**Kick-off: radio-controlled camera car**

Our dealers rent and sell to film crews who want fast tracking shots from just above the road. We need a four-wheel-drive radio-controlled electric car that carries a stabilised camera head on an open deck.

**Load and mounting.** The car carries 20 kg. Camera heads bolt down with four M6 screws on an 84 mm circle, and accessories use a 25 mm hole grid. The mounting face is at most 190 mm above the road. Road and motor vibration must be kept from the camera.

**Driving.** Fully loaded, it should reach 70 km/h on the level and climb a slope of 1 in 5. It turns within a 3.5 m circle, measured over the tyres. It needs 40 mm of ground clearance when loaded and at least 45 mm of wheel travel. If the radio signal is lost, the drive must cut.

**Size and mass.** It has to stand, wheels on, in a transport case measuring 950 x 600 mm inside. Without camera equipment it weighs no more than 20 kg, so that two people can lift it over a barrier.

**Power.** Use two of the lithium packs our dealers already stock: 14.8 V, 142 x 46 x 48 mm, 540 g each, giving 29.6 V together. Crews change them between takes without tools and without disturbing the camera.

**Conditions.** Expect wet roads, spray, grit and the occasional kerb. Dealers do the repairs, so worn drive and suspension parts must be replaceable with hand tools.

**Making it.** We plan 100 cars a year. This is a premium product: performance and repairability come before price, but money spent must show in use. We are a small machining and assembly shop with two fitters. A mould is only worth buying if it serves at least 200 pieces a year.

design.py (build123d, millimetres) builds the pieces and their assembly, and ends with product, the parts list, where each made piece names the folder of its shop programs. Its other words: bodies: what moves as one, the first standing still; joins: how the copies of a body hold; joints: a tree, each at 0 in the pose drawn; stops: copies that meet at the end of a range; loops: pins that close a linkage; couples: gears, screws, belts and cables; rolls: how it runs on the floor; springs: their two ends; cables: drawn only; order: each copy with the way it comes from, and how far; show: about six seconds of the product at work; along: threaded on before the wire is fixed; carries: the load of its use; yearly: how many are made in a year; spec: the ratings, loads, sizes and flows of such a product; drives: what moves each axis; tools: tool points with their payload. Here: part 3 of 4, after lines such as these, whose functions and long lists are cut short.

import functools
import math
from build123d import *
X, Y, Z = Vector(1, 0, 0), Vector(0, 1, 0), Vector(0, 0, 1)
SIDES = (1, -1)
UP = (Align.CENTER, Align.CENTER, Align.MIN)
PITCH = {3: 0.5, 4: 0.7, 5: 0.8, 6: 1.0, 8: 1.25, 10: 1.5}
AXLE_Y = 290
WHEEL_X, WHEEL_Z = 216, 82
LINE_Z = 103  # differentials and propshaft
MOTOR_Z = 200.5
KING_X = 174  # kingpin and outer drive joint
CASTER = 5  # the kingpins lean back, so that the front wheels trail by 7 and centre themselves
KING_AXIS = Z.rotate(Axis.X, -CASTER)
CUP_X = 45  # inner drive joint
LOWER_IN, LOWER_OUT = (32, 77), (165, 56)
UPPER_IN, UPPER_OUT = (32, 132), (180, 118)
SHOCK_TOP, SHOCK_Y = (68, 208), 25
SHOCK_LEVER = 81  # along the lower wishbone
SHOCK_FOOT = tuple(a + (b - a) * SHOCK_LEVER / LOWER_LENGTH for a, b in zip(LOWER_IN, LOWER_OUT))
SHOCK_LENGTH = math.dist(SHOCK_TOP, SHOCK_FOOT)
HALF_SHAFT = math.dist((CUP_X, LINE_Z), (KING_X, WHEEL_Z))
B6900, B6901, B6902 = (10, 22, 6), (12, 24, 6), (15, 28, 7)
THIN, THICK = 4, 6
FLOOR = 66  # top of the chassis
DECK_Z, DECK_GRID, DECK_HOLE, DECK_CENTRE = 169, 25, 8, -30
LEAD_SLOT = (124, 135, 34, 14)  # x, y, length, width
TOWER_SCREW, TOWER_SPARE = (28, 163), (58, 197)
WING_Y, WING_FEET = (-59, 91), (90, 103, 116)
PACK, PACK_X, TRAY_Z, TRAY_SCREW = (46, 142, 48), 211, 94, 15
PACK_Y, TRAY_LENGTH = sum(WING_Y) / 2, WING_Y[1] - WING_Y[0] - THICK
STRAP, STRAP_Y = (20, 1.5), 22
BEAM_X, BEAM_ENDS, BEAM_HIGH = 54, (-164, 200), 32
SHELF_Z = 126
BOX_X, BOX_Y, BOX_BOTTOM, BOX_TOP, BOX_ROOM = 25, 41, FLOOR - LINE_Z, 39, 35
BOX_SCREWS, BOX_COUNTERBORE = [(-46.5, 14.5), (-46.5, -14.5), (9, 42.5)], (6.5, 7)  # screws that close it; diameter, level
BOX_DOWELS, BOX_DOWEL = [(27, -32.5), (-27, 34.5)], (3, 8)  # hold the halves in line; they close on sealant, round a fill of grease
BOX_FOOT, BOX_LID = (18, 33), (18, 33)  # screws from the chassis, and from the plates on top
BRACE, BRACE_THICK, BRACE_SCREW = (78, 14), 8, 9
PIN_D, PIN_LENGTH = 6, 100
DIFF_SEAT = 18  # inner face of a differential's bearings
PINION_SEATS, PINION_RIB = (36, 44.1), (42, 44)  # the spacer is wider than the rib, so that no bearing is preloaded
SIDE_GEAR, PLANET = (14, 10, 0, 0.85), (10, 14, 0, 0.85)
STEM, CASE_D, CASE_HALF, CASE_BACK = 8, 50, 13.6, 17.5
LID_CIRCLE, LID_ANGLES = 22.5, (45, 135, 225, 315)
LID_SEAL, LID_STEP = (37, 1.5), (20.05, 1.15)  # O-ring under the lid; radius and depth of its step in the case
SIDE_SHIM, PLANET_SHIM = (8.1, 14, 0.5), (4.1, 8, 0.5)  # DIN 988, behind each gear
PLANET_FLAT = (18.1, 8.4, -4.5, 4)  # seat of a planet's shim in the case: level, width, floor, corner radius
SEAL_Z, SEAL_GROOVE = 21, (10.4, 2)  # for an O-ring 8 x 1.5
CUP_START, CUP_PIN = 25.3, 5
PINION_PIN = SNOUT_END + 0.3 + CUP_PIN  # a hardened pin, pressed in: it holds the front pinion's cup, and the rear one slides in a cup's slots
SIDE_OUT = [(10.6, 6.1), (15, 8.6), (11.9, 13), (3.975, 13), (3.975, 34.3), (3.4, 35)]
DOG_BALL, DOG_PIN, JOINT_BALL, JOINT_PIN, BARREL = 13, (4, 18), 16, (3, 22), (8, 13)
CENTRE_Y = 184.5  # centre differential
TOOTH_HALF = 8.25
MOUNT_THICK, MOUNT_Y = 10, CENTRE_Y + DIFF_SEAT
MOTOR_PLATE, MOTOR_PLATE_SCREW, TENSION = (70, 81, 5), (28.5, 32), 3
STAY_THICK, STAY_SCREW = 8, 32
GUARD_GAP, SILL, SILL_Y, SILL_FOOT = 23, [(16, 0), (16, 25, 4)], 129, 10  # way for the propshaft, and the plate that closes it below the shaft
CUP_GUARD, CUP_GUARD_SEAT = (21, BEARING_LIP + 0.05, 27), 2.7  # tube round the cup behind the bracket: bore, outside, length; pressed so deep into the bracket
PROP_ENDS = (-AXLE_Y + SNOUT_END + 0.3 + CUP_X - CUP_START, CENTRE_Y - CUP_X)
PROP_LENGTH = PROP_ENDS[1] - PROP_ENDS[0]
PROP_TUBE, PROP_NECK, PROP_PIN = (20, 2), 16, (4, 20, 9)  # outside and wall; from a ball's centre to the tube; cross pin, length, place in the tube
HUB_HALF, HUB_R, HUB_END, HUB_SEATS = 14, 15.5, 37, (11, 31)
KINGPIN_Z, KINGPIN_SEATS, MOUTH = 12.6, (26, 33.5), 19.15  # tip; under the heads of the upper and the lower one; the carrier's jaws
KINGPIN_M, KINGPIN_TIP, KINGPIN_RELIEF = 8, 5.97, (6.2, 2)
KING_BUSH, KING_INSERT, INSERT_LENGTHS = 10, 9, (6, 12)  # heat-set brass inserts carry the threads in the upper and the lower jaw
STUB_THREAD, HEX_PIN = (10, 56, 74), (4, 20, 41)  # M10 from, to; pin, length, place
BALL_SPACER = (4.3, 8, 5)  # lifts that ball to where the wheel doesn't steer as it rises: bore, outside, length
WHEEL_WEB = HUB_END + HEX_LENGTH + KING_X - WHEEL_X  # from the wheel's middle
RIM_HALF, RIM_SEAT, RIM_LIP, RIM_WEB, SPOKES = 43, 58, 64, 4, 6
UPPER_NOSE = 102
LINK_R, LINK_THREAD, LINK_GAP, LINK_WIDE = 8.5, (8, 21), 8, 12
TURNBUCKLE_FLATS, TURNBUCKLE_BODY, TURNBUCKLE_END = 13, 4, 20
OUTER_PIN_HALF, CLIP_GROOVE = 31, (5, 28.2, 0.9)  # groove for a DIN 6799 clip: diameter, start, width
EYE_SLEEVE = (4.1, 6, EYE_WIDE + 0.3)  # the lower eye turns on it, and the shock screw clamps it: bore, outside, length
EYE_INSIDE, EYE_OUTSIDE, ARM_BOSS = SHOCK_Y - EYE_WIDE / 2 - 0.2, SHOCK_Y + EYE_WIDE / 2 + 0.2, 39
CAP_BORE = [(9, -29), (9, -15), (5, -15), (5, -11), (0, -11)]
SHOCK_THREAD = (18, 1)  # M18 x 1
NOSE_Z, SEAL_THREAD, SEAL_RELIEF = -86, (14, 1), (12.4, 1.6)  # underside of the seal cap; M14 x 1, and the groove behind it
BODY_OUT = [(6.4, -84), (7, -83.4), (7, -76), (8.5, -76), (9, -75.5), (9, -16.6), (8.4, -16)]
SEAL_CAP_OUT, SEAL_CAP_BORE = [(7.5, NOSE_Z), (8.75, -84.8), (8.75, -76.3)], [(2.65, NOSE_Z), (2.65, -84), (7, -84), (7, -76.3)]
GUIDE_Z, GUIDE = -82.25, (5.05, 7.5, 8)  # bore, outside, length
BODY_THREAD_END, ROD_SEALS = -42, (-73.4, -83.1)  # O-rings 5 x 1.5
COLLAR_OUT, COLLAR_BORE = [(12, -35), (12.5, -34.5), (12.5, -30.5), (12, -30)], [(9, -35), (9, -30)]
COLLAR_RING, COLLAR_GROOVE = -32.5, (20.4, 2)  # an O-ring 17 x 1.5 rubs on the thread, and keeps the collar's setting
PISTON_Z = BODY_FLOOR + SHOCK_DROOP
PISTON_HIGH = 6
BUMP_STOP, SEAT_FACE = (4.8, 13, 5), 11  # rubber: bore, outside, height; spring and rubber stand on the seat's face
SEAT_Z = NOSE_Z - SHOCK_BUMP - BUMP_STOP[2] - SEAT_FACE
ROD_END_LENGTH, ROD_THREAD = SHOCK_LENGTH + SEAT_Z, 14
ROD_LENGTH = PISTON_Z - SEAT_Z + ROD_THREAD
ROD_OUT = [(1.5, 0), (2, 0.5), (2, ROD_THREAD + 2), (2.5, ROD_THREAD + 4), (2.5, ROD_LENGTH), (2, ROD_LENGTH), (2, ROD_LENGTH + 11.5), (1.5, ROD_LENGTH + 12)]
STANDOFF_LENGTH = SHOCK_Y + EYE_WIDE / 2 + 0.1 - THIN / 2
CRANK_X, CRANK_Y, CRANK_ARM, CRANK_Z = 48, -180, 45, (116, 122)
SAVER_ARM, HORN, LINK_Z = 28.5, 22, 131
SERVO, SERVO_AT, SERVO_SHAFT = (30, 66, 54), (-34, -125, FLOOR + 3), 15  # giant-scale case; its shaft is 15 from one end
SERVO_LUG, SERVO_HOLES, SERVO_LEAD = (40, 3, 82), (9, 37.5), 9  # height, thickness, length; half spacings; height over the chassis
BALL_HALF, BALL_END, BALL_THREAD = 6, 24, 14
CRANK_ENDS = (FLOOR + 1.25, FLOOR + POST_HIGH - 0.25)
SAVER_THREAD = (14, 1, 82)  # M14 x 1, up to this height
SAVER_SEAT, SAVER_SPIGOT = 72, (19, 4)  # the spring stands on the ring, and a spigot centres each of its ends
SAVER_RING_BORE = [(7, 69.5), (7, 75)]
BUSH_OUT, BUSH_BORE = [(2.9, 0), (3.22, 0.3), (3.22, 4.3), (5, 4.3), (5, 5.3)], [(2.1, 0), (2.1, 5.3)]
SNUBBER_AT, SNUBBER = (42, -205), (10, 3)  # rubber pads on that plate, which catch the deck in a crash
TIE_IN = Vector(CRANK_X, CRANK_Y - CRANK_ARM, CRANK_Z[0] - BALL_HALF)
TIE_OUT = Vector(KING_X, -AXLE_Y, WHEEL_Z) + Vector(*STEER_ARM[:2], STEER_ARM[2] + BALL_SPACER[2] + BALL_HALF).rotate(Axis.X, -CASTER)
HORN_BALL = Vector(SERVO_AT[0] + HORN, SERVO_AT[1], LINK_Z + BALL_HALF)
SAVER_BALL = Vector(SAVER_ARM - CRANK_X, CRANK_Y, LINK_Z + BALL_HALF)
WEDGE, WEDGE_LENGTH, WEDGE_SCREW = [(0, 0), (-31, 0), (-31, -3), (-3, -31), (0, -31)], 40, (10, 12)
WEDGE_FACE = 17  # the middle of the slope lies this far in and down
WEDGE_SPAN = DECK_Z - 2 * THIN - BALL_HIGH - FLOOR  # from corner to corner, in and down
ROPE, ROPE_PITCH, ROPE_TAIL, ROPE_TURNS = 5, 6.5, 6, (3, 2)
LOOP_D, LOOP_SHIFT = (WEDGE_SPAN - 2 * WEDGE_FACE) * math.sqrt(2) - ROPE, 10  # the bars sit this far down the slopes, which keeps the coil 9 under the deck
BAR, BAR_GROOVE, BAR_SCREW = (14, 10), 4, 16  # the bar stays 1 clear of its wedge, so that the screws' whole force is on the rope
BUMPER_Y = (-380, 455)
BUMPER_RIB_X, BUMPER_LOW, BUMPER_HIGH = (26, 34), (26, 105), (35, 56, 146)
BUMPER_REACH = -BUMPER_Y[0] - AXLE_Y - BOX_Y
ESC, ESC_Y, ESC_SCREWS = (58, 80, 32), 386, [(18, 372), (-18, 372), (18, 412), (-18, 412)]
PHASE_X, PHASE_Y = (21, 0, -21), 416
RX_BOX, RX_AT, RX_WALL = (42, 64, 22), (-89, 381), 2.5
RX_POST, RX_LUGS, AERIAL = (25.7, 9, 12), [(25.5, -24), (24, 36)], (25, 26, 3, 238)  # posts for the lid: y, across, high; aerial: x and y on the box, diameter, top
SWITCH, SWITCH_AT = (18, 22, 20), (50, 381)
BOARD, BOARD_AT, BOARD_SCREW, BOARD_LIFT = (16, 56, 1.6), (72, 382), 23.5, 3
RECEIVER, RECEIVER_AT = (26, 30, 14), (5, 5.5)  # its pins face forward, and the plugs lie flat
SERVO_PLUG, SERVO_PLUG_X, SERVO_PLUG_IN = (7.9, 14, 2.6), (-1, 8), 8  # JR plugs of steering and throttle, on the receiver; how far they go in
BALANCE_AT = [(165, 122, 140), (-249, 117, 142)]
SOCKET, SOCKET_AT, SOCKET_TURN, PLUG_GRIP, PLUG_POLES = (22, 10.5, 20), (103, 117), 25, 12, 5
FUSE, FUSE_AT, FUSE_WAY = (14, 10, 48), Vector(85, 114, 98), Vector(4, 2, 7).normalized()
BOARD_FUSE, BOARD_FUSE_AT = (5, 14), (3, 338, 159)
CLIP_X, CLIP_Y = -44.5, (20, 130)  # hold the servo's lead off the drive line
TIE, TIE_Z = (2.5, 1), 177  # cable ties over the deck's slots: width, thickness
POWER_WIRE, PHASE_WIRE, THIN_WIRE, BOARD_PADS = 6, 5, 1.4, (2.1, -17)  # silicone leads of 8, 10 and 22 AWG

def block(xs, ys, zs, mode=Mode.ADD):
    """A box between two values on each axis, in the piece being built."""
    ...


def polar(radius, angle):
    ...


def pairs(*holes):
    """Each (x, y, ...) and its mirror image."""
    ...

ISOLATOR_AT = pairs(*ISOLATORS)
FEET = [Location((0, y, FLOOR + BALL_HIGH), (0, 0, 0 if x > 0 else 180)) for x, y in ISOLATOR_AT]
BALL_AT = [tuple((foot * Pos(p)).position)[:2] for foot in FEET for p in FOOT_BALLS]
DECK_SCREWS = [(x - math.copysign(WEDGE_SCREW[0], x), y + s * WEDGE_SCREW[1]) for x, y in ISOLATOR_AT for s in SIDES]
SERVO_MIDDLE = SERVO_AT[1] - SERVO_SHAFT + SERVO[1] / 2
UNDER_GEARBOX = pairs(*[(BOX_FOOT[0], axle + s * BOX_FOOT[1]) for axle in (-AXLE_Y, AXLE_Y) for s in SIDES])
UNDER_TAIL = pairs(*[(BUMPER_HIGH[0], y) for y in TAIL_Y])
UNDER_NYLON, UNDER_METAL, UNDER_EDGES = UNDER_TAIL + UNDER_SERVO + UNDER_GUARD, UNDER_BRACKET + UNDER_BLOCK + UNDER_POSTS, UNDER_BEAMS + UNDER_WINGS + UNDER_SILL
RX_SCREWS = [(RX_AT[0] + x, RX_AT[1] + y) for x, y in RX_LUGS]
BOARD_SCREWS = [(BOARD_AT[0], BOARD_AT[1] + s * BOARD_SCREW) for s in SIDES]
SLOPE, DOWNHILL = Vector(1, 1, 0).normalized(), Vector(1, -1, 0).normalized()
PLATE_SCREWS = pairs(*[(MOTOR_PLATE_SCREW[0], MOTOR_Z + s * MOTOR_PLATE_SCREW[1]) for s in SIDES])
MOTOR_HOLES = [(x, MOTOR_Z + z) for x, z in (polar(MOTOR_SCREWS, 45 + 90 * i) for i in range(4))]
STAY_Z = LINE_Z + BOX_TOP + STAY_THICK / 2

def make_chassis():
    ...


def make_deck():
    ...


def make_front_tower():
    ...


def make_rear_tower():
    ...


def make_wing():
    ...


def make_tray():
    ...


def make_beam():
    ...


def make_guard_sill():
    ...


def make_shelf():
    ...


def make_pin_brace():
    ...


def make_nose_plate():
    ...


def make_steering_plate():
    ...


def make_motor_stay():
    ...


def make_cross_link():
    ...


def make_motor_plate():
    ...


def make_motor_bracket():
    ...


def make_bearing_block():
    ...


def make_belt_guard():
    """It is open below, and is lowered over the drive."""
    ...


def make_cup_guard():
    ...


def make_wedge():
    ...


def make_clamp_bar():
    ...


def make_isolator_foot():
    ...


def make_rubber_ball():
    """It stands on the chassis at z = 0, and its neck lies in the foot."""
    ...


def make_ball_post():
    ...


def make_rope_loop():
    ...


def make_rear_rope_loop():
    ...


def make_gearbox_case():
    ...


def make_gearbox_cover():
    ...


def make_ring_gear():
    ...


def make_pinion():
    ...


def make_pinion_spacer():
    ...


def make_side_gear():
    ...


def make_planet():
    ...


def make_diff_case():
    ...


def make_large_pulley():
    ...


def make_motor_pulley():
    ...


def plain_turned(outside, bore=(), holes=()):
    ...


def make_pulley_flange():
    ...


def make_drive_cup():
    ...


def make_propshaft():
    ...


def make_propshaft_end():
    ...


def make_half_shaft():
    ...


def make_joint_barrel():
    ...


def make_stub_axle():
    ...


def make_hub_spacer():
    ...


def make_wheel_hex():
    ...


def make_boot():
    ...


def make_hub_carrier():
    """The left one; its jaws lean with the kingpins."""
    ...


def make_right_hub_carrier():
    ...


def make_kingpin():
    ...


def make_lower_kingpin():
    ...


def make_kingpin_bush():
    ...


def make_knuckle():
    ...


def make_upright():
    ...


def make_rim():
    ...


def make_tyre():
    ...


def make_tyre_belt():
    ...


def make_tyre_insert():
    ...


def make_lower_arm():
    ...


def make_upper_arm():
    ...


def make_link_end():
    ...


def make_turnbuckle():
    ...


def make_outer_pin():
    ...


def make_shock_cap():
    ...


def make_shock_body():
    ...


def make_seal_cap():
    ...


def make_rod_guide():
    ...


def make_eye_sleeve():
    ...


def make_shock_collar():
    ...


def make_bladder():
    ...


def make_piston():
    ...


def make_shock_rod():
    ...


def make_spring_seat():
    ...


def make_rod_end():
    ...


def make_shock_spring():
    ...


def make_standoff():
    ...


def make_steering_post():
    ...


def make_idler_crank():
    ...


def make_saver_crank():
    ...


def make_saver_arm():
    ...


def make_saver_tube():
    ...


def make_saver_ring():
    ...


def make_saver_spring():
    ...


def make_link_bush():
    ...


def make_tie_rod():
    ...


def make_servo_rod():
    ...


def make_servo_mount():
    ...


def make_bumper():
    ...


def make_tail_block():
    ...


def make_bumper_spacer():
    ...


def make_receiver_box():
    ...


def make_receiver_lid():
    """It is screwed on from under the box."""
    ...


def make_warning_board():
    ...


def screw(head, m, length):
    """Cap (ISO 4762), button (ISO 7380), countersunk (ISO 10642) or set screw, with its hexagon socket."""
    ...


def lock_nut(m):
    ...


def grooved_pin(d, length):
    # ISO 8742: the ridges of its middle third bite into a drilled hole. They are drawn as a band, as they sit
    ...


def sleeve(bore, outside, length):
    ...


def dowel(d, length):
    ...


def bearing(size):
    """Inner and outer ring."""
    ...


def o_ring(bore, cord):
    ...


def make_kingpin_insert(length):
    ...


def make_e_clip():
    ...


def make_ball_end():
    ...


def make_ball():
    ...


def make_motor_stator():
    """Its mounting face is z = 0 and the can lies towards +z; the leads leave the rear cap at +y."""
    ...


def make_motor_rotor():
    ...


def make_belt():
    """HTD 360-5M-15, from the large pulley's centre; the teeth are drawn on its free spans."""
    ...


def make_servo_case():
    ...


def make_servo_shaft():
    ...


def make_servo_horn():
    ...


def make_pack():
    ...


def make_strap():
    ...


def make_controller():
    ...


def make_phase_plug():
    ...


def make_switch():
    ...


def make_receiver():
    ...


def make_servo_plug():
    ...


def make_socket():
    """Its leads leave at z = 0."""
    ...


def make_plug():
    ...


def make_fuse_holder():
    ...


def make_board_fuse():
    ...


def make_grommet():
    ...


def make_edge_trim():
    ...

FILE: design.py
def make_cable_tie():
    """Round two power leads that lie side by side along y."""
    wide, thick = TIE
    with BuildPart() as tie:
        with BuildSketch():
            SlotOverall(2 * (POWER_WIRE + thick), POWER_WIRE + 2 * thick, rotation=90)
            with Locations((POWER_WIRE / 2 + 2, 0)):
                Rectangle(4, 4.5)
            SlotOverall(2 * POWER_WIRE, POWER_WIRE, rotation=90, mode=Mode.SUBTRACT)
        extrude(amount=wide / 2, both=True)
    return tie.part


def make_snubber():
    d, high = SNUBBER
    return plain_turned([(0.42 * d, -high), (d / 2, 0)])


def make_cable_clip():
    with BuildPart() as clip:
        Box(12, 12, 1.5, align=UP)
        Box(8, 6, 5.5, align=UP)
        block((-2.8, 2.8), (-4, 4), (1.5, 4.5), Mode.SUBTRACT)
        block((-0.6, 0.6), (-4, 4), (1.5, 6), Mode.SUBTRACT)
    return clip.part


def make_balance_plug():
    with BuildPart() as plug:
        Box(15, 8, 4.5)
        for s in SIDES:
            block((s * 4.5, s * 5.5), (-4, 4), (0, 3))
    return plug.part


# ======== Where things stand

def place(at, along=Z, x_dir=None):
    """A place whose z runs along a direction."""
    return Location(Plane(at, z_dir=along, x_dir=x_dir))


def way(frame, direction=Z):
    """A direction of a frame, in the product."""
    return (frame * Pos(direction)).position - frame.position


def toward(start, end):
    """On the left side, at an (x, z) point, with x pointing at another."""
    return place((start[0], 0, start[1]), Vector(start[1] - end[1], 0, end[0] - start[0]), Vector(end[0] - start[0], 0, end[1] - start[1]))


def on_side(s, point):
    """A point or direction of the left side, or its mirror image."""
    return Vector(s * Vector(point).X, *tuple(point)[1:])


def link(start, end):
    """At a ball end's centre, with x along its rod and z as upright as it can be."""
    run = (end - start).normalized()
    return place(start, Z - run * run.Z, run)


CORNER_AT = [(s, y) for y in (-AXLE_Y, AXLE_Y) for s in SIDES]
CORNER_NAMES = ["front left", "front right", "rear left", "rear right"]
CORNERS = [Location((0, y, 0), (0, 0, 90 - 90 * s)) for s, y in CORNER_AT]
AXLES = [Location((0, -AXLE_Y, LINE_Z), (0, 0, 180)), Location((0, AXLE_Y, LINE_Z))]
DIFFS = [*[axle * place((0, 0, 0), X, Y) for axle in AXLES], place((0, CENTRE_Y, LINE_Z), Y, X)]
PINIONS = [axle * place((0, 0, 0), -Y, X) for axle in AXLES]
OUTPUTS = [diff * Rot(flip, 0, 0) for diff in DIFFS for flip in (0, 180)]  # lid's side first
OUTPUT_OF = [2, 1, 3, 4]  # the output that drives each corner
PLANETS = [diff * place((0, 0, 0), s * X, Z) * Rot(0, 0, 180 / PLANET[0]) for diff in DIFFS for s in SIDES]
CUPS = [*[out * Pos(0, 0, CUP_START) for out in OUTPUTS], PINIONS[0] * Pos(0, 0, PINION_PIN - CUP_PIN)]
CUP_PINS = [out * Pos(0, 0, CUP_START + CUP_PIN) for out in OUTPUTS]
PINION_PINS = [frame * Pos(0, 0, PINION_PIN) for frame in PINIONS]
PROP = place((0, PROP_ENDS[0], LINE_Z), Y, X)
PROP_TIPS = [PROP, PROP * Location((0, 0, PROP_LENGTH), (180, 0, 0))]
BRACES = [axle * place((0, s * BOX_Y, z - LINE_Z), s * Y, s * X) for axle in AXLES for s in (-1, 1) for z in (LOWER_IN[1], UPPER_IN[1])]
LOWERS, UPPERS = ([corner * toward(a, b) for corner in CORNERS] for a, b in ((LOWER_IN, LOWER_OUT), (UPPER_IN, UPPER_OUT)))
HUBS = [corner * Pos(KING_X, 0, WHEEL_Z) for corner in CORNERS]
KINGS = [hub * Rot(-s * CASTER, 0, 0) for hub, s in zip(HUBS, SIDES)]
STUBS = [hub * place((0, 0, 0), X, Y) for hub in HUBS]
WHEELS = [stub * Pos(0, 0, WHEEL_X - KING_X) for stub in STUBS]
SHAFTS = [hub * place((0, 0, 0), (CUP_X - KING_X, 0, LINE_Z - WHEEL_Z), Y) for hub in HUBS]
SHOCK_WAY = Vector(SHOCK_TOP[0] - SHOCK_FOOT[0], 0, SHOCK_TOP[1] - SHOCK_FOOT[1]).normalized()
SHOCKS = [corner * place((SHOCK_TOP[0], s * SHOCK_Y, SHOCK_TOP[1]), SHOCK_WAY, Y.cross(SHOCK_WAY)) for corner in CORNERS for s in SIDES]
STANDOFFS = [corner * place((SHOCK_TOP[0], s * THIN / 2, SHOCK_TOP[1]), s * Y) for corner in CORNERS for s in SIDES]
SHOCK_SCREWS = [lower * place((SHOCK_LEVER, s * ARM_BOSS, 0), s * Y) for lower in LOWERS for s in SIDES]
BOLT_HALF = THIN / 2 + STANDOFF_LENGTH
RODS = [(TIE_IN, TIE_OUT), (on_side(-1, TIE_IN), on_side(-1, TIE_OUT)), (HORN_BALL, SAVER_BALL)]
BALLS, BALL_AXES = [end for rod in RODS for end in rod], (Z, KING_AXIS, Z, KING_AXIS, Z, Z)
CRANKS = [Pos(s * CRANK_X, CRANK_Y, 0) for s in SIDES]
ISOLATOR_FRAMES = [Location((x, y, DECK_Z - THIN), (0, 0, 0 if x > 0 else 180)) * Rot(90, 0, 0) for x, y in ISOLATOR_AT]
WEDGES = [frame * turn for frame in ISOLATOR_FRAMES for turn in (Pos(), Location((-WEDGE_SPAN, -WEDGE_SPAN, 0), (0, 0, 180)))]
BARS = [wedge * place(Vector(-WEDGE_FACE, -WEDGE_FACE) + DOWNHILL * LOOP_SHIFT * (-1) ** n - SLOPE * (ROPE - BAR_GROOVE), -SLOPE, Z) for n, wedge in enumerate(WEDGES)]
COILS = [frame * Location((-WEDGE_SPAN / 2, -WEDGE_SPAN / 2, 0), (0, 0, -45)) * Pos(LOOP_SHIFT, 0, 0) for frame in ISOLATOR_FRAMES]
BUMPERS = [Pos(0, BUMPER_Y[0], 0), Location((0, BUMPER_Y[1], 0), (0, 0, 180))]
BUMPER_SCREWS = [place((s * BUMPER_LOW[0], BUMPER_REACH - 14, BUMPER_LOW[1]), -Y) for s in SIDES]
UPRIGHT_PLATE = Rot(90, 0, 0)  # stands a plate drawn in x and z on its edge, with its z towards the nose
WINGS = [Location((0, y, 0), (0, 0, 90 - 90 * s)) * UPRIGHT_PLATE * Pos(0, 0, -THICK / 2) for y in WING_Y for s in SIDES]
SOCKETS = [place((s * SOCKET_AT[0], SOCKET_AT[1], FLOOR + SOCKET[1] / 2), polar(1, 90 - s * (90 - SOCKET_TURN)), polar(1, 90 + s * SOCKET_TURN)) for s in SIDES]
RECEIVER_PLACE = Pos(*RX_AT, SHELF_Z + THIN + RX_WALL) * Pos(RECEIVER_AT)
SERVO_PLUGS = [RECEIVER_PLACE * Pos(x, SERVO_PLUG_IN - (RECEIVER[1] + SERVO_PLUG[1]) / 2, RECEIVER[2] / 2) for x in SERVO_PLUG_X]
MOTOR_AT = place((0, MOUNT_Y, MOTOR_Z), Y, -X)
MOTOR_PULLEY = place((0, CENTRE_Y, MOTOR_Z), Y, -X)
LID_Z, SHELF_TOP, UNDERSIDE = LINE_Z + BOX_TOP, SHELF_Z + THIN, FLOOR - THIN

if __name__ == "__main__":
    wing, tray, beam, pin_brace, wedge, clamp_bar = make_wing(), make_tray(), make_beam(), make_pin_brace(), make_wedge(), make_clamp_bar()
    foot, rubber_ball, rope_loop, bumper, bumper_spacer = make_isolator_foot(), make_rubber_ball(), make_rope_loop(), make_bumper(), make_bumper_spacer()
    gearbox_case, gearbox_cover, ring_gear, pinion = make_gearbox_case(), make_gearbox_cover(), make_ring_gear(), make_pinion()
    diff_case, side_gear, planet, drive_cup = make_diff_case(), make_side_gear(), make_planet(), make_drive_cup()
    half_shaft, barrel, stub_axle, hub_spacer, wheel_hex, boot = make_half_shaft(), make_joint_barrel(), make_stub_axle(), make_hub_spacer(), make_wheel_hex(), make_boot()
    knuckle, upright, rim, tyre, insert = make_knuckle(), make_upright(), make_rim(), make_tyre(), make_tyre_insert()
    lower_arm, upper_arm, link_end, turnbuckle, outer_pin = make_lower_arm(), make_upper_arm(), make_link_end(), make_turnbuckle(), make_outer_pin()
    shock_cap, shock_body, collar, bladder, piston = make_shock_cap(), make_shock_body(), make_shock_collar(), make_bladder(), make_piston()
    shock_rod, spring_seat, rod_end, shock_spring, standoff = make_shock_rod(), make_spring_seat(), make_rod_end(), make_shock_spring(), make_standoff()
    steering_post, link_bush, tie_rod, ball_end, ball = make_steering_post(), make_link_bush(), make_tie_rod(), make_ball_end(), make_ball()
    pack, strap, socket, plug, balance_plug, phase_plug = make_pack(), make_strap(), make_socket(), make_plug(), make_balance_plug(), make_phase_plug()
    (pinion_inner, pinion_outer), (hub_inner, hub_outer), (diff_inner, diff_outer) = bearing(B6900), bearing(B6901), bearing(B6902)
    drive_pin, joint_pin, hex_pin, planet_pin, hinge_pin = dowel(*DOG_PIN), dowel(*JOINT_PIN), dowel(*HEX_PIN[:2]), dowel(4, 45), dowel(PIN_D, PIN_LENGTH)
    stem_seal, rod_seal, e_clip, wheel_washer, board_spacer = o_ring(STEM, 1.5), o_ring(5, 1.5), make_e_clip(), sleeve(10.5, 20, 2), sleeve(3.2, 5, BOARD_LIFT)
    collar_ring, grommet, cable_clip, cup_pin = o_ring(17, 1.5), make_grommet(), make_cable_clip(), grooved_pin(*DOG_PIN)
    upper_kingpin, lower_kingpin, kingpin_bush, small_nut, shock_nut, wheel_nut = make_kingpin(), make_lower_kingpin(), make_kingpin_bush(), lock_nut(4), lock_nut(6), lock_nut(10)
    rear_rope_loop, ball_post, snubber, ball_spacer, tyre_belt = make_rear_rope_loop(), make_ball_post(), make_snubber(), sleeve(*BALL_SPACER), make_tyre_belt()
    lid_seal, side_shim, planet_shim, pinion_spacer, box_dowel = o_ring(*LID_SEAL), sleeve(*SIDE_SHIM), sleeve(*PLANET_SHIM), make_pinion_spacer(), dowel(*BOX_DOWEL)
    seal_cap, rod_guide, bump_stop, eye_sleeve = make_seal_cap(), make_rod_guide(), sleeve(*BUMP_STOP), make_eye_sleeve()
    propshaft_end, tube_pin, main_fuse, cable_tie, servo_plug = make_propshaft_end(), grooved_pin(*PROP_PIN[:2]), make_fuse_holder(), make_cable_tie(), make_servo_plug()
    upper_insert, lower_insert = map(make_kingpin_insert, INSERT_LENGTHS)
    assembly = Compound(children=[
        Pos(0, 0, UNDERSIDE) * make_chassis(),  # Chassis-1
        *[place((s * BEAM_X - THICK / 2, 0, FLOOR), X, Y) * beam for s in SIDES],  # Beam
        *[frame * wing for frame in WINGS],  # Wing
        *[Pos(s * PACK_X, PACK_Y, TRAY_Z) * tray for s in SIDES],  # Tray
        *[place((*p, UNDERSIDE), -Z) * screw("sunk", 5, 14) for p in UNDER_GEARBOX],  # Gearbox foot screw
        *[place((*p, UNDERSIDE), -Z) * screw("sunk", 5, 16) for p in UNDER_NYLON],  # Mount screw
        *[place((*p, UNDERSIDE), -Z) * screw("sunk", 5, 14) for p in UNDER_METAL],  # Chassis screw
        *[place((*p, UNDERSIDE), -Z) * screw("sunk", 3, 10) for p in UNDER_EDGES],  # Edge screw
        *[place((s * PACK_X + x * TRAY_SCREW, PACK_Y + y * (TRAY_LENGTH / 2 + THICK), TRAY_Z + THICK / 2), y * Y) * screw("button", 3, 12) for y in SIDES for s in SIDES for x in SIDES],  # Tray screw
        *[axle * gearbox_case for axle in AXLES],  # Gearbox case
        *[axle * gearbox_cover for axle in AXLES],  # Gearbox cover
        *[axle * place((-BOX_DOWEL[1] / 2, y, z), X) * box_dowel for axle in AXLES for y, z in BOX_DOWELS],  # Gearbox dowel
        *[axle * place((-BOX_COUNTERBORE[1], y, z), -X) * screw("cap", 3, 16) for axle in AXLES for y, z in BOX_SCREWS],  # Gearbox screw
        *[frame * pin_brace for frame in BRACES],  # Pin brace
        *[frame * Pos(s * BRACE_SCREW, 0, BRACE_THICK) * screw("button", 5, 16) for frame in BRACES for s in SIDES],  # Brace screw
        *[frame * Pos(LOWER_IN[0], 0, -BOX_Y - PIN_LENGTH / 2) * hinge_pin for frame in BRACES],  # Hinge pin
        Pos(0, THIN / 2 - AXLE_Y, 0) * UPRIGHT_PLATE * make_front_tower(),  # Front tower-1
        Pos(0, THIN / 2 + AXLE_Y, 0) * UPRIGHT_PLATE * make_rear_tower(),  # Rear tower-1
        *[axle * place((s * TOWER_SCREW[0], THIN / 2, TOWER_SCREW[1] - LINE_Z), Y) * screw("button", 5, 16) for axle in AXLES for s in SIDES],  # Tower screw
        *[diff * diff_case for diff in DIFFS],  # Differential case
        *[diff * ring_gear for diff in DIFFS[:2]],  # Ring gear
        DIFFS[2] * make_large_pulley(),  # Large pulley-1
        *[diff * Pos(*polar(LID_CIRCLE, a), CASE_BACK) * screw("sunk", 3, 10) for diff in DIFFS for a in LID_ANGLES],  # Differential screw
        *[out * side_gear for out in OUTPUTS],  # Side gear
        *[frame * planet for frame in PLANETS],  # Planet gear
        *[out * Pos(0, 0, SIDE_OUT[2][1]) * side_shim for out in OUTPUTS],  # Side gear shim
        *[frame * Pos(0, 0, PLANET_FLAT[0] - PLANET_SHIM[2]) * planet_shim for frame in PLANETS],  # Planet shim
        *[diff * Pos(0, 0, CASE_HALF - LID_STEP[1] / 2) * lid_seal for diff in DIFFS],  # Lid seal
        *[diff * place((-22.5, 0, 0), X) * planet_pin for diff in DIFFS],  # Planet pin
        *[out * Pos(0, 0, SEAL_Z) * stem_seal for out in OUTPUTS],  # Stem seal
        *[out * Pos(0, 0, DIFF_SEAT) * diff_inner for out in OUTPUTS],  # Differential bearing inner
        *[out * Pos(0, 0, DIFF_SEAT) * diff_outer for out in OUTPUTS],  # Differential bearing outer
        *[frame * pinion for frame in PINIONS],  # Pinion
        *[frame * Pos(0, 0, z) * pinion_inner for frame in PINIONS for z in PINION_SEATS],  # Pinion bearing inner
        *[frame * Pos(0, 0, z) * pinion_outer for frame in PINIONS for z in PINION_SEATS],  # Pinion bearing outer
        *[frame * Pos(0, 0, PINION_RIB[0]) * pinion_spacer for frame in PINIONS],  # Pinion spacer
        *[frame * drive_cup for frame in CUPS],  # Drive cup
        *[frame * place((-DOG_PIN[1] / 2, 0, 0), X) * cup_pin for frame in CUP_PINS],  # Cup pin
        *[frame * place((-DOG_PIN[1] / 2, 0, 0), X) * drive_pin for frame in PINION_PINS],  # Pinion pin
        PROP * Pos(0, 0, PROP_NECK) * make_propshaft(),  # Propshaft-1
        *[frame * propshaft_end for frame in PROP_TIPS],  # Propshaft end
        *[frame * place((-PROP_PIN[1] / 2, 0, PROP_NECK + PROP_PIN[2]), X) * tube_pin for frame in PROP_TIPS],  # Tube pin
        *[frame * place((-DOG_PIN[1] / 2, 0, 0), X) * drive_pin for frame in PROP_TIPS],  # Propshaft pin
        Pos(0, MOUNT_Y, 0) * UPRIGHT_PLATE * make_motor_bracket(),  # Motor bracket-1
        Location((0, CENTRE_Y - DIFF_SEAT, 0), (0, 0, 180)) * UPRIGHT_PLATE * make_bearing_block(),  # Bearing block-1
        Pos(0, 0, LID_Z) * make_motor_stay(),  # Motor stay-1
        *[place((s * STAY_SCREW, MOUNT_Y, STAY_Z), -Y) * screw("cap", 4, 20) for s in SIDES],  # Stay screw
        *[Pos(s * BOX_LID[0], AXLE_Y - BOX_LID[1], LID_Z + STAY_THICK) * screw("button", 4, 16) for s in SIDES],  # Stay top screw
        Pos(0, MOUNT_Y, 0) * UPRIGHT_PLATE * make_motor_plate(),  # Motor plate-1
        *[place((x, MOUNT_Y - MOTOR_PLATE[2], z), -Y) * screw("cap", 4, 14) for x, z in PLATE_SCREWS],  # Tension screw
        *[place((x, MOUNT_Y - MOTOR_PLATE[2], z), -Y) * screw("sunk", 4, 12) for x, z in MOTOR_HOLES],  # Motor screw
        MOTOR_AT * make_motor_stator(),  # Motor stator-1
        MOTOR_AT * make_motor_rotor(),  # Motor rotor-1
        MOTOR_PULLEY * make_motor_pulley(),  # Motor pulley-1
        MOTOR_PULLEY * Pos(0, 0, TOOTH_HALF) * make_pulley_flange(),  # Pulley flange-1
        MOTOR_PULLEY * place((9.5, 0, 0), X) * screw("set", 4, 6),  # Pulley screw-1
        Pos(0, CENTRE_Y, LINE_Z) * UPRIGHT_PLATE * make_belt(),  # Belt-1
        Pos(0, 0, 0) * make_belt_guard(),  # Belt guard-1
        Pos(0, SILL_Y + THICK / 2, FLOOR) * UPRIGHT_PLATE * make_guard_sill(),  # Guard sill-1
        place((0, MOUNT_Y + MOUNT_THICK - CUP_GUARD_SEAT, LINE_Z), Y) * make_cup_guard(),  # Cup guard-1
        *[frame * lower_arm for frame in LOWERS],  # Lower wishbone
        *[frame * upper_arm for frame in UPPERS],  # Upper wishbone
        *[frame * place((UPPER_NOSE + LINK_GAP / 2, 0, 0), X, Y) * turnbuckle for frame in UPPERS],  # Turnbuckle
        *[frame * place((UPPER_NOSE + LINK_GAP, 0, 0), Y, X) * link_end for frame in UPPERS],  # Link end
        *[place((s * UPPER_OUT[0], y - HUB_HALF, UPPER_OUT[1]), -Y) * screw("button", 5, 25) for s, y in CORNER_AT],  # Link screw
        *[corner * place((LOWER_OUT[0], 0, LOWER_OUT[1]), Y) * outer_pin for corner in CORNERS],  # Outer pin
        *[corner * place((LOWER_OUT[0], s * (CLIP_GROOVE[1] + 0.1), LOWER_OUT[1]), s * Y, Z) * e_clip for corner in CORNERS for s in SIDES],  # Pin clip
        HUBS[0] * make_hub_carrier(),  # Hub carrier-1
        HUBS[1] * make_right_hub_carrier(),  # Right hub carrier-1
        *[king * Rot(flip, 0, 0) * knuckle for king, flip in zip(KINGS, (0, 180))],  # Knuckle
        *[king * upper_kingpin for king in KINGS],  # Kingpin
        *[king * Rot(180, 0, 0) * lower_kingpin for king in KINGS],  # Lower kingpin
        *[king * Rot(flip, 0, 0) * kingpin_bush for king in KINGS for flip in (0, 180)],  # Kingpin bush
        *[king * Pos(0, 0, KINGPIN_SEATS[0]) * upper_insert for king in KINGS],  # Kingpin insert
        *[king * Rot(180, 0, 0) * Pos(0, 0, KINGPIN_SEATS[1]) * lower_insert for king in KINGS],  # Lower kingpin insert
        *[hub * upright for hub in HUBS[2:]],  # Upright
        *[stub * Pos(0, 0, z) * hub_inner for stub in STUBS for z in HUB_SEATS],  # Hub bearing inner
        *[stub * Pos(0, 0, z) * hub_outer for stub in STUBS for z in HUB_SEATS],  # Hub bearing outer
        *[stub * Pos(0, 0, HUB_SEATS[0] + B6901[2]) * hub_spacer for stub in STUBS],  # Hub spacer
        *[frame * half_shaft for frame in SHAFTS],  # Half shaft
        *[frame * place((-DOG_PIN[1] / 2, 0, HALF_SHAFT), X) * drive_pin for frame in SHAFTS],  # Drive pin
        *[frame * boot for frame in SHAFTS[2:]],  # Boot
        *[hub * place((0, 0, 0), Y, Z) * barrel for hub in HUBS],  # Joint barrel
        *[hub * Pos(0, 0, -JOINT_PIN[1] / 2) * joint_pin for hub in HUBS],  # Joint pin
        *[stub * stub_axle for stub in STUBS],  # Stub axle
        *[stub * place((-HEX_PIN[1] / 2, 0, HEX_PIN[2]), X) * hex_pin for stub in STUBS],  # Hex pin
        *[stub * Pos(0, 0, HUB_END) * wheel_hex for stub in STUBS],  # Wheel hex
        *[frame * rim for frame in WHEELS],  # Rim
        *[frame * insert for frame in WHEELS],  # Tyre insert
        *[frame * tyre for frame in WHEELS],  # Tyre
        *[frame * tyre_belt for frame in WHEELS],  # Tyre belt
        *[frame * Pos(0, 0, WHEEL_WEB + RIM_WEB) * wheel_washer for frame in WHEELS],  # Wheel washer
        *[frame * Pos(0, 0, WHEEL_WEB + RIM_WEB + 2) * wheel_nut for frame in WHEELS],  # Wheel nut
        *[frame * shock_cap for frame in SHOCKS],  # Shock cap
        *[frame * shock_body for frame in SHOCKS],  # Shock body
        *[frame * bladder for frame in SHOCKS],  # Bladder
        *[frame * collar for frame in SHOCKS],  # Shock collar
        *[frame * Pos(0, 0, COLLAR_RING) * collar_ring for frame in SHOCKS],  # Collar ring
        *[frame * Pos(0, 0, z) * rod_seal for frame in SHOCKS for z in ROD_SEALS],  # Rod seal
        *[frame * Pos(0, 0, GUIDE_Z) * rod_guide for frame in SHOCKS],  # Rod guide
        *[frame * seal_cap for frame in SHOCKS],  # Seal cap
        *[frame * Pos(0, 0, PISTON_Z) * piston for frame in SHOCKS],  # Piston
        *[frame * Pos(0, 0, PISTON_Z + PISTON_HIGH) * small_nut for frame in SHOCKS],  # Piston nut
        *[frame * Pos(0, 0, SEAT_Z - ROD_THREAD) * shock_rod for frame in SHOCKS],  # Shock rod
        *[frame * Pos(0, 0, SEAT_Z) * spring_seat for frame in SHOCKS],  # Spring seat
        *[frame * Pos(0, 0, SEAT_Z + SEAT_FACE) * bump_stop for frame in SHOCKS],  # Bump stop
        *[frame * Pos(0, 0, SEAT_Z + SEAT_FACE) * shock_spring for frame in SHOCKS],  # Shock spring
        *[frame * place((0, 0, -SHOCK_LENGTH), Y, Z) * rod_end for frame in SHOCKS],  # Rod end
        *[frame * place((0, -EYE_SLEEVE[2] / 2, -SHOCK_LENGTH), Y) * eye_sleeve for frame in SHOCKS],  # Eye sleeve
        *[frame * screw("button", 4, 35) for frame in SHOCK_SCREWS],  # Shock screw
        *[frame * standoff for frame in STANDOFFS],  # Standoff
        *[place((s * SHOCK_TOP[0], y - BOLT_HALF, SHOCK_TOP[1]), -Y) * screw("button", 6, 70) for s, y in CORNER_AT],  # Shock bolt
        *[place((s * SHOCK_TOP[0], y + BOLT_HALF, SHOCK_TOP[1]), Y) * shock_nut for s, y in CORNER_AT],  # Shock nut
        *[frame * Pos(0, 0, FLOOR) * steering_post for frame in CRANKS],  # Steering post
        CRANKS[0] * make_idler_crank(),  # Idler crank-1
        CRANKS[1] * make_saver_crank(),  # Saver crank-1
        CRANKS[1] * make_saver_arm(),  # Saver arm-1
        CRANKS[1] * make_saver_tube(),  # Saver tube-1
        CRANKS[1] * make_saver_ring(),  # Saver ring-1
        CRANKS[1] * Pos(0, 0, SAVER_SEAT) * make_saver_spring(),  # Saver spring-1
        Pos(0, TIE_IN.Y, CRANK_Z[1] + 0.15) * make_cross_link(),  # Cross link-1
        *[Pos(s * CRANK_X, TIE_IN.Y, CRANK_Z[1]) * link_bush for s in SIDES],  # Link bush
        *[Pos(s * CRANK_X, TIE_IN.Y, CRANK_Z[1] + BUSH_OUT[-1][1]) * screw("cap", 4, 30) for s in SIDES],  # Crank bolt
        *[place((s * CRANK_X, TIE_IN.Y, TIE_IN.Z - BALL_HALF), -Z) * small_nut for s in SIDES],  # Crank nut
        *[link((a + b) / 2, b) * Rot(0, 90, 0) * tie_rod for a, b in RODS[:2]],  # Tie rod
        link((HORN_BALL + SAVER_BALL) / 2, SAVER_BALL) * Rot(0, 90, 0) * make_servo_rod(),  # Servo rod-1
        *[link(*ends) * ball_end for a, b in RODS for ends in ((a, b), (b, a))],  # Ball end
        *[place(centre, axis) * ball for centre, axis in zip(BALLS, BALL_AXES)],  # Ball
        *[place(BALLS[i] - KING_AXIS * BALL_HALF, -KING_AXIS) * ball_spacer for i in (1, 3)],  # Ball spacer
        *[place(BALLS[i] + BALL_AXES[i] * BALL_HALF, BALL_AXES[i]) * screw("cap", 4, 25) for i in (1, 3, 5)],  # Ball screw
        Pos(HORN_BALL + Z * BALL_HALF) * screw("cap", 4, 18),  # Horn ball screw-1
        Pos(0, 0, LID_Z) * make_steering_plate(),  # Steering plate-1
        Pos(0, 0, LID_Z) * make_nose_plate(),  # Nose plate-1
        *[frame * Pos(0, 0, LID_Z + THIN) * screw("sunk", 5, 14) for frame in CRANKS],  # Post screw
        *[place((*p, LID_Z + THIN), -Z) * snubber for p in pairs(SNUBBER_AT)],  # Snubber
        *[Pos(s * BOX_LID[0], y * BOX_LID[1] - AXLE_Y, LID_Z + THIN) * screw("button", 4, 12) for y in SIDES for s in SIDES],  # Plate screw
        Pos(SERVO_AT[0], SERVO_MIDDLE, FLOOR) * make_servo_mount(),  # Servo mount-1
        Pos(SERVO_AT) * make_servo_case(),  # Servo case-1
        Pos(SERVO_AT) * make_servo_shaft(),  # Servo shaft-1
        Pos(*SERVO_AT[:2], LINK_Z) * make_servo_horn(),  # Servo horn-1
        Pos(*SERVO_AT[:2], LINK_Z) * screw("button", 4, 8),  # Horn screw-1
        *[Pos(SERVO_AT[0] + x * SERVO_HOLES[0], SERVO_MIDDLE + y * SERVO_HOLES[1], SERVO_AT[2] + sum(SERVO_LUG[:2])) * screw("cap", 4, 14) for x in SIDES for y in SIDES],  # Servo screw
        *[frame * bumper for frame in BUMPERS],  # Bumper
        *[BUMPERS[0] * frame * screw("cap", 5, 25) for frame in BUMPER_SCREWS],  # Front bumper screw
        *[BUMPERS[1] * frame * screw("cap", 5, 30) for frame in BUMPER_SCREWS],  # Rear bumper screw
        *[BUMPERS[0] * Pos(s * BUMPER_HIGH[0], BUMPER_HIGH[1], BUMPER_HIGH[2] + 7) * screw("button", 4, 12) for s in SIDES],  # Nose screw
        *[Pos(*p, BUMPER_HIGH[2] + 7) * screw("button", 4, 40) for p in UNDER_TAIL[2:]],  # Tail screw
        *[Pos(*p, SHELF_TOP) * bumper_spacer for p in UNDER_TAIL[2:]],  # Bumper spacer
        Pos(0, 0, FLOOR) * make_tail_block(),  # Tail block-1
        Pos(0, 0, SHELF_Z) * make_shelf(),  # Shelf-1
        *[Pos(*p, SHELF_TOP) * screw("button", 4, 16) for p in UNDER_TAIL[:2]],  # Shelf screw
        Pos(0, ESC_Y, SHELF_TOP) * make_controller(),  # Speed controller-1
        *[place((*p, SHELF_Z), -Z) * screw("button", 3, 8) for p in ESC_SCREWS],  # Controller screw
        Pos(PHASE_X[0], PHASE_Y, SHELF_TOP + ESC[2]) * phase_plug,  # Phase plug A-1
        Pos(PHASE_X[1], PHASE_Y, SHELF_TOP + ESC[2]) * phase_plug,  # Phase plug B-1
        Pos(PHASE_X[2], PHASE_Y, SHELF_TOP + ESC[2]) * phase_plug,  # Phase plug C-1
        Pos(*SWITCH_AT, SHELF_TOP) * make_switch(),  # Power switch-1
        Pos(*RX_AT, SHELF_TOP) * make_receiver_box(),  # Receiver box-1
        RECEIVER_PLACE * make_receiver(),  # Receiver-1
        *[frame * servo_plug for frame in SERVO_PLUGS],  # Servo plug
        Pos(*RX_AT, SHELF_TOP + RX_BOX[2]) * make_receiver_lid(),  # Receiver lid-1
        *[Pos(*p, SHELF_TOP + THIN) * screw("button", 3, 8) for p in RX_SCREWS],  # Receiver box screw
        *[place((RX_AT[0], RX_AT[1] + s * RX_POST[0], SHELF_TOP + RX_WALL), -Z) * screw("button", 3, 18) for s in SIDES],  # Receiver lid screw
        Pos(RX_AT[0] + AERIAL[0], RX_AT[1] + AERIAL[1], SHELF_TOP + 4) * sleeve(1.6, AERIAL[2], AERIAL[3] - SHELF_TOP - 4),  # Aerial-1
        Pos(*BOARD_AT, SHELF_TOP + BOARD_LIFT) * make_warning_board(),  # Warning board-1
        *[Pos(*p, SHELF_TOP) * board_spacer for p in BOARD_SCREWS],  # Board spacer
        *[Pos(*p, SHELF_TOP + BOARD_LIFT + BOARD[2]) * screw("button", 3, 8) for p in BOARD_SCREWS],  # Board screw
        *[Pos(s * PACK_X, PACK_Y, TRAY_Z + THICK) * pack for s in SIDES],  # Battery
        *[Pos(s * PACK_X, STRAP_Y, TRAY_Z) * strap for s in SIDES],  # Strap
        *[frame * socket for frame in SOCKETS],  # Battery socket
        *[frame * plug for frame in SOCKETS],  # Battery plug
        *[Pos(p) * balance_plug for p in BALANCE_AT],  # Balance plug
        *[place(on_side(s, FUSE_AT), on_side(s, FUSE_WAY), on_side(s, FUSE_WAY).cross(X)) * main_fuse for s in SIDES],  # Main fuse
        Pos(BOARD_FUSE_AT) * make_board_fuse(),  # Board fuse-1
        Pos(0, THIN / 2 + AXLE_Y, 0) * UPRIGHT_PLATE * make_edge_trim(),  # Edge trim-1
        *[Location((s * LEAD_SLOT[0], LEAD_SLOT[1], TIE_Z), (0, 0, 90 - 90 * s)) * cable_tie for s in SIDES],  # Cable tie
        *[Pos(CLIP_X, y, FLOOR) * cable_clip for y in CLIP_Y],  # Cable clip
        Pos(0, 0, DECK_Z - THIN) * make_deck(),  # Deck-1
        *[Pos(s * LEAD_SLOT[0], LEAD_SLOT[1], DECK_Z - THIN) * grommet for s in SIDES],  # Grommet
        *[Pos(*p, DECK_Z) * screw("sunk", 4, 12) for p in DECK_SCREWS],  # Deck screw
        *[frame * wedge for frame in WEDGES],  # Rope wedge
        *[frame * clamp_bar for frame in BARS],  # Clamp bar
        *[frame * Pos(s * BAR_SCREW, 0, BAR[1]) * screw("cap", 4, 18) for frame in BARS for s in SIDES],  # Clamp screw
        *[frame * rope_loop for frame in COILS[:4]],  # Rope loop
        *[frame * rear_rope_loop for frame in COILS[4:]],  # Rear rope loop
        *[frame * foot for frame in FEET],  # Isolator foot
        *[frame * place((-WEDGE_SCREW[0], THIN, s * WEDGE_SCREW[1]), Y) * screw("sunk", 4, 12) for frame in WEDGES[1::2] for s in SIDES],  # Foot screw

        *[Pos(*p, FLOOR) * rubber_ball for p in BALL_AT],  # Rubber ball
        *[Pos(*p, FLOOR) * ball_post for p in BALL_AT],  # Ball post
        *[place((*p, UNDERSIDE), -Z) * screw("sunk", 4, 14) for p in BALL_AT],  # Ball post screw
    ])


# ======== The product

def named(piece, *numbers):
    return [f"{piece}-{n}" for n in numbers]


def run(piece, count, index=1):
    """The index-th set of so many copies."""
    return named(piece, *range(count * (index - 1) + 1, count * index + 1))


def copies(n, *pieces):
    return [f"{piece}-{n}" for piece in pieces]


def xyz(v):
    return [round(c, 4) for c in (v.position if isinstance(v, Location) else Vector(v))]


BLACK, BRIGHT, NYLON, STEEL, RUBBER = "#2a2b2e anodised", "aluminium", "#232427 plastic", "blackened steel", "black rubber"
ALLOY, GEAR_STEEL, SHAFT_STEEL, GLASS_NYLON = "aluminium 6061-T6", "alloy steel 42CrMo4", "stainless steel 303", "PA6-GF30"
MADE = {
    (ALLOY, BLACK): ["Chassis", "Deck", "Beam", "Wing", "Tray", "Front tower", "Rear tower", "Shelf", "Steering plate", "Cross link", "Motor stay", "Motor plate", "Motor bracket",
                     "Bearing block", "Clamp bar", "Isolator foot", "Shock cap", "Shock body", "Shock collar", "Spring seat", "Bumper spacer", "Saver tube", "Gearbox case", "Gearbox cover",
                     "Propshaft", "Seal cap", "Ball post", "Guard sill", "Cup guard"],
    ("aluminium 6063-T6", BLACK): ["Rope wedge"],
    (ALLOY, BRIGHT): ["Pin brace", "Nose plate", "Wheel hex", "Hub spacer", "Saver ring", "Pulley flange", "Pinion spacer"],
    ("aluminium 7075-T6", BRIGHT): ["Differential case", "Large pulley", "Motor pulley"],
    (GEAR_STEEL, STEEL): ["Ring gear", "Pinion", "Side gear", "Planet gear", "Drive cup", "Joint barrel", "Stub axle", "Standoff", "Propshaft end"],
    (GEAR_STEEL, "chrome"): ["Half shaft"],
    (SHAFT_STEEL, "stainless steel"): ["Turnbuckle", "Outer pin", "Kingpin", "Lower kingpin", "Eye sleeve", "Shock rod", "Steering post", "Tie rod", "Servo rod"],
    ("brass C360", "brass"): ["Link bush"],
    ("phosphor bronze", "bronze"): ["Kingpin bush"],
    ("acetal (POM)", "white plastic"): ["Piston", "Rod guide"],
    ("spring steel", STEEL): ["Shock spring", "Saver spring"],
    (GLASS_NYLON, NYLON): ["Lower wishbone", "Upper wishbone", "Link end", "Rod end"],
    (GLASS_NYLON, "#d9661f plastic"): ["Rim"],
    ("PA12", NYLON): ["Hub carrier", "Right hub carrier", "Knuckle", "Upright", "Bumper", "Tail block", "Idler crank", "Saver crank", "Saver arm", "Servo mount", "Receiver box", "Receiver lid", "Belt guard"],
    ("rubber NR", "#35373b rubber"): ["Tyre", "Rubber ball"],
    ("rubber NBR", RUBBER): ["Bladder", "Boot"],
    ("foam", "dark grey plastic"): ["Tyre insert"],
    ("FR4", "#a9b0a4 plastic"): ["Warning board"],
}
STANDARD = {  # every screw that enters metal is set in thread lock
    "Chassis screw": "ISO10642 M5x14", "Edge screw": "ISO10642 M3x10", "Tray screw": "ISO7380 M3x12", "Differential screw": "ISO10642 M3x10", "Stay screw": "ISO4762 M4x20",
    "Tension screw": "ISO4762 M4x14", "Motor screw": "ISO10642 M4x12", "Pulley screw": "ISO4026 M4x6", "Crank bolt": "ISO4762 M4x30", "Crank nut": "ISO10511 M4",
    "Horn ball screw": "ISO4762 M4x18", "Horn screw": "ISO7380 M4x8", "Post screw": "ISO10642 M5x14", "Nose screw": "ISO7380 M4x12", "Controller screw": "ISO7380 M3x8",
    "Board screw": "ISO7380 M3x8", "Receiver box screw": "ISO7380 M3x8", "Deck screw": "ISO10642 M4x12", "Clamp screw": "ISO4762 M4x18", "Foot screw": "ISO10642 M4x12",
    "Wheel nut": "ISO7040 M10", "Wheel washer": "ISO7089 M10", "Gearbox foot screw": "ISO10642 M5x14", "Gearbox screw": "ISO4762 M3x16", "Brace screw": "ISO7380 M5x16",
    "Tower screw": "ISO7380 M5x16", "Stay top screw": "ISO7380 M4x16", "Plate screw": "ISO7380 M4x12", "Front bumper screw": "ISO4762 M5x25", "Piston nut": "ISO10511 M4", "Ball post screw": "ISO10642 M4x14",
}
BRIGHT_STANDARD = {
    "Shock bolt": "ISO7380 M6x70", "Shock nut": "ISO7040 M6", "Pin clip": "DIN6799 5", "Hinge pin": "ISO2338 6x100", "Hex pin": "ISO2338 4x20", "Gearbox dowel": "ISO2338 3x8",
    # Every pinion, hub and differential bearing is a 2RS type, sealed on both sides: it keeps the spray out, and the gearbox's grease in
    **{f"{use} bearing {ring}": f"BEARING {number}" for use, number in (("Pinion", 6900), ("Hub", 6901), ("Differential", 6902)) for ring in ("inner", "outer")},
}
HARD_PINS = {"Planet pin": (4, 45), "Pinion pin": DOG_PIN, "Propshaft pin": DOG_PIN, "Drive pin": DOG_PIN, "Joint pin": JOINT_PIN}
FORMING = {  # socket screws that form their own thread in nylon: head, diameter, length
    "Mount screw": ("countersunk", 5, 16), "Link screw": ("button", 5, 25), "Shock screw": ("button", 4, 35), "Ball screw": ("cap", 4, 25), "Servo screw": ("cap", 4, 14),
    "Rear bumper screw": ("cap", 5, 30), "Tail screw": ("button", 4, 40), "Shelf screw": ("button", 4, 16), "Receiver lid screw": ("button", 3, 18),
}


def thread(male, d, start, end, pitch=None, **hand):
    return {"male": male, "d": d, "pitch": pitch or PITCH[d], "from": xyz(start), "to": xyz(end), **hand}


def unit(name, finish, grams, **more):
    return {"bought": name, "finish": finish, "grams": grams, **more}


MOTOR_NAME = "brushless inrunner motor 56 x 113, 800 rpm/V, 8S, 200 A peak"
SERVO_NAME = "giant-scale steering servo 55 kg cm, 7.4 V 6 A"
BALL_END_NAME = "ball joint rod end, M5 female, 4 mm bore, in pairs of one right-hand and one left-hand thread"
CARRIERS = ("Hub carrier", "Right hub carrier")
PIECES = {name: {"folder": name.lower().replace(" ", "_"), "material": material, "finish": finish} for (material, finish), names in MADE.items() for name in names}
PIECES |= {name: {"bought": size, "finish": STEEL} for name, size in STANDARD.items()}
PIECES |= {name: {"bought": size, "finish": "stainless steel"} for name, size in BRIGHT_STANDARD.items()}
PIECES |= {name: {"bought": f"hardened and ground dowel pin ISO 8734 {d}x{length}, 60 HRC", "finish": "stainless steel", "material": "bearing steel 100Cr6"} for name, (d, length) in HARD_PINS.items()}
PIECES |= {name: {"bought": f"thread-forming {head} head socket screw M{m}x{length}", "finish": STEEL, "material": "steel",
                  "threads": [thread(True, m, (0, 0, -3.1 * (head == "countersunk")), (0, 0, -length), -PITCH[m])]} for name, (head, m, length) in FORMING.items()}
PIECES |= {
    "Stem seal": {"bought": "ORING 8x1.5"}, "Rod seal": {"bought": "ORING 5x1.5"}, "Collar ring": {"bought": "ORING 17x1.5"}, "Lid seal": {"bought": "ORING 37x1.5"},
    "Snubber": {"bought": "FOOT 10x3"}, "Kingpin insert": {"bought": "INSERT M8x6", "finish": "brass"}, "Lower kingpin insert": {"bought": "INSERT M8x12", "finish": "brass"},
    "Cup pin": unit("centre-grooved (knurled) pin ISO 8742 4x18", STEEL, 1.8, material="steel"),
    "Tube pin": unit("centre-grooved (knurled) pin ISO 8742 4x20", STEEL, 2, material="steel"),
    "Side gear shim": unit("hardened shim washer DIN 988 8x14x0.5", "stainless steel", 0.4, material="spring steel"),
    "Planet shim": unit("hardened shim washer DIN 988 4x8x0.5", "stainless steel", 0.15, material="spring steel"),
    "Bump stop": unit("rubber buffer ring 4.8 x 13 x 5, 70 Shore A", RUBBER, 0.7, material="rubber NBR"),
    "Ball spacer": unit("aluminium spacer 4.3 x 8 x 5", BRIGHT, 0.5, material=ALLOY),
    "Tyre belt": unit("woven aramid tape 56 x 0.6, cut to 560 and lapped", "#c9b04a fabric", 14, material="fabric"),
    "Motor stator": unit(MOTOR_NAME, "#55585e paint", 900, threads=[thread(False, 4, (x, z - MOTOR_Z, 0), (x, z - MOTOR_Z, 8.5)) for x, z in MOTOR_HOLES]),
    "Motor rotor": unit(MOTOR_NAME, "stainless steel", 380),
    "Belt": unit("high-power toothed belt HTD 360-5M-15, glass cord, for 50 m/s", RUBBER, 20, material="rubber CR"),
    "Servo case": unit(SERVO_NAME, NYLON, 190),
    "Servo shaft": unit(SERVO_NAME, "stainless steel", 10, threads=[thread(False, 4, (0, 0, LINK_Z - SERVO_AT[2] - 2), (0, 0, LINK_Z - SERVO_AT[2] - 10))]),
    "Servo horn": unit("aluminium servo horn, 8 mm 15-tooth spline", BRIGHT, 7, material=ALLOY, threads=[thread(False, 4, (HORN, 0, 0), (HORN, 0, -6))]),
    "Ball end": unit(BALL_END_NAME, NYLON, 3, threads=[thread(False, 5, (BALL_END, 0, 0), (BALL_END - BALL_THREAD, 0, 0))]),
    "Ball": unit(BALL_END_NAME, "stainless steel", 3),
    "Speed controller": unit("waterproof brushless speed controller, 3-8S, 200 A, with fan, low-voltage cut-off and 7.4 V 8 A regulator (25 A peak)", NYLON, 340,
                             threads=[thread(False, 3, (x, y - ESC_Y, 0), (x, y - ESC_Y, 6)) for x, y in ESC_SCREWS]),
    **{f"Phase plug {phase}": unit("6.5 mm bullet plug with sleeve, 200 A", f"{colour} plastic", 5) for phase, colour in zip("ABC", ("#2f7fc4", "#e8802a", "#d6d06a"))},
    "Power switch": unit("sealed two-pole latching push-button switch, 36 V 1 A", NYLON, 10),
    "Receiver": unit("2.4 GHz three-channel receiver with failsafe and end pins, 7.4 V 0.1 A", NYLON, 15),
    "Servo plug": unit("JR servo plug, 3 pins", NYLON, 0.5),
    "Aerial": unit("2.4 GHz whip antenna in a 3 mm tube", NYLON, 1),
    "Board spacer": unit("nylon spacer 3.2 x 5 x 3", "white plastic", 0.1, material="PA6"),
    "Battery": unit("lithium polymer pack 4S 14.8 V 5200 mAh 40C", "#8d8f93 plastic", 540),
    "Strap": unit("hook-and-loop strap 20 x 300", "#2b2c2e fabric", 8, material="fabric"),
    "Battery socket": unit("polarised two-pole in-line socket, 6.5 mm bullets, 200 A", NYLON, 12), "Battery plug": unit("polarised two-pole plug, 6.5 mm bullets, 200 A", NYLON, 9),
    "Main fuse": unit("in-line MIDI fuse 150 A 58 V, slow, bolted between two lugs in an insulating sleeve", NYLON, 18),
    "Board fuse": unit("in-line fuse 0.5 A 63 V, fast, in an insulating sleeve", NYLON, 1),
    "Edge trim": unit("rubber edge trim for 4 mm sheet, cut to 260", RUBBER, 3, material="rubber EPDM"),
    "Cable tie": unit("cable tie 2.5 x 100, cut short", NYLON, 0.2, material="PA6"),
    "Grommet": unit("oval rubber grommet for a 34 x 14 slot in 4 mm sheet", RUBBER, 1, material="rubber EPDM"),
    "Cable clip": unit("self-adhesive cable clip 12 x 12", NYLON, 0.5, material="PA6"),
    "Balance plug": unit("JST-XH balance plug, 5 pins", "white plastic", 1),
    "Rope loop": unit("stainless steel wire rope 5 mm 7x7, cut to 695, ends fused", "stainless steel", 69, material="stainless steel 316"),
    "Rear rope loop": unit("stainless steel wire rope 5 mm 7x7, cut to 470, ends fused", "stainless steel", 47, material="stainless steel 316"),
}
for piece, threads in {
    "Shock cap": [thread(False, SHOCK_THREAD[0], (0, 0, CAP_BORE[0][1]), (0, 0, CAP_BORE[1][1]), SHOCK_THREAD[1])],
    "Shock collar": [thread(False, SHOCK_THREAD[0], (0, 0, COLLAR_BORE[0][1]), (0, 0, COLLAR_BORE[1][1]), SHOCK_THREAD[1])],
    "Shock body": [thread(True, SHOCK_THREAD[0], (0, 0, BODY_OUT[-1][1]), (0, 0, BODY_THREAD_END), SHOCK_THREAD[1]),
                   thread(True, SEAL_THREAD[0], (0, 0, BODY_OUT[0][1]), (0, 0, BODY_OUT[2][1]), SEAL_THREAD[1])],
    "Seal cap": [thread(False, SEAL_THREAD[0], (0, 0, SEAL_CAP_BORE[-1][1]), (0, 0, SEAL_CAP_BORE[-2][1]), SEAL_THREAD[1])],
    **{piece: [thread(True, KINGPIN_M, (0, 0, MOUTH), (0, 0, height))] for piece, height in zip(("Kingpin", "Lower kingpin"), KINGPIN_SEATS)},
    "Shock rod": [thread(True, 4, (0, 0, 0), (0, 0, ROD_THREAD + 1)), thread(True, 4, (0, 0, ROD_LENGTH), (0, 0, ROD_OUT[-1][1]))],
    "Rod end": [thread(False, 4, (ROD_END_LENGTH, 0, 0), (ROD_END_LENGTH - ROD_THREAD - 1.5, 0, 0))],
    "Turnbuckle": [thread(True, LINK_THREAD[0], (0, 0, s * TURNBUCKLE_BODY / 2), (0, 0, s * (TURNBUCKLE_BODY / 2 + TURNBUCKLE_END)), left=s > 0) for s in SIDES],
    "Upper wishbone": [thread(False, LINK_THREAD[0], (UPPER_NOSE, 0, 0), (UPPER_NOSE - LINK_THREAD[1], 0, 0))],
    "Link end": [thread(False, LINK_THREAD[0], (0, 0, 0), (LINK_THREAD[1], 0, 0), left=True)],
    "Saver tube": [thread(True, SAVER_THREAD[0], (0, 0, CRANK_ENDS[0]), (0, 0, SAVER_THREAD[2]), SAVER_THREAD[1])],
    "Saver ring": [thread(False, SAVER_THREAD[0], (0, 0, SAVER_RING_BORE[0][1]), (0, 0, SAVER_RING_BORE[1][1]), SAVER_THREAD[1])],
}.items():
    PIECES[piece]["threads"] = threads

BODIES, JOINTS, JOINS, LOOPS, COUPLES, STOPS, SPRINGS = {"frame": ["Chassis-1"]}, [], [], [], [], [], []


def joint(name, kind, on, members, at, axis, **more):
    """A joint, and the body of the same name that it moves."""
    BODIES[name] = members
    JOINTS.append({"name": name, "type": kind, "on": on, "moves": name, "at": xyz(at), "axis": xyz(axis), **more})


def loop(first, second, at, axis, **more):
    LOOPS.append({"between": [first, second], "at": xyz(at), "axis": xyz(axis), **more})


def mesh(follows, drive, ratio, follower, driver):
    COUPLES.append({"follows": follows, "drive": drive, "ratio": ratio, "between": [follower, driver]})


def join(how, host, *guests):
    JOINS.extend([guest, host, how] for guest in guests)
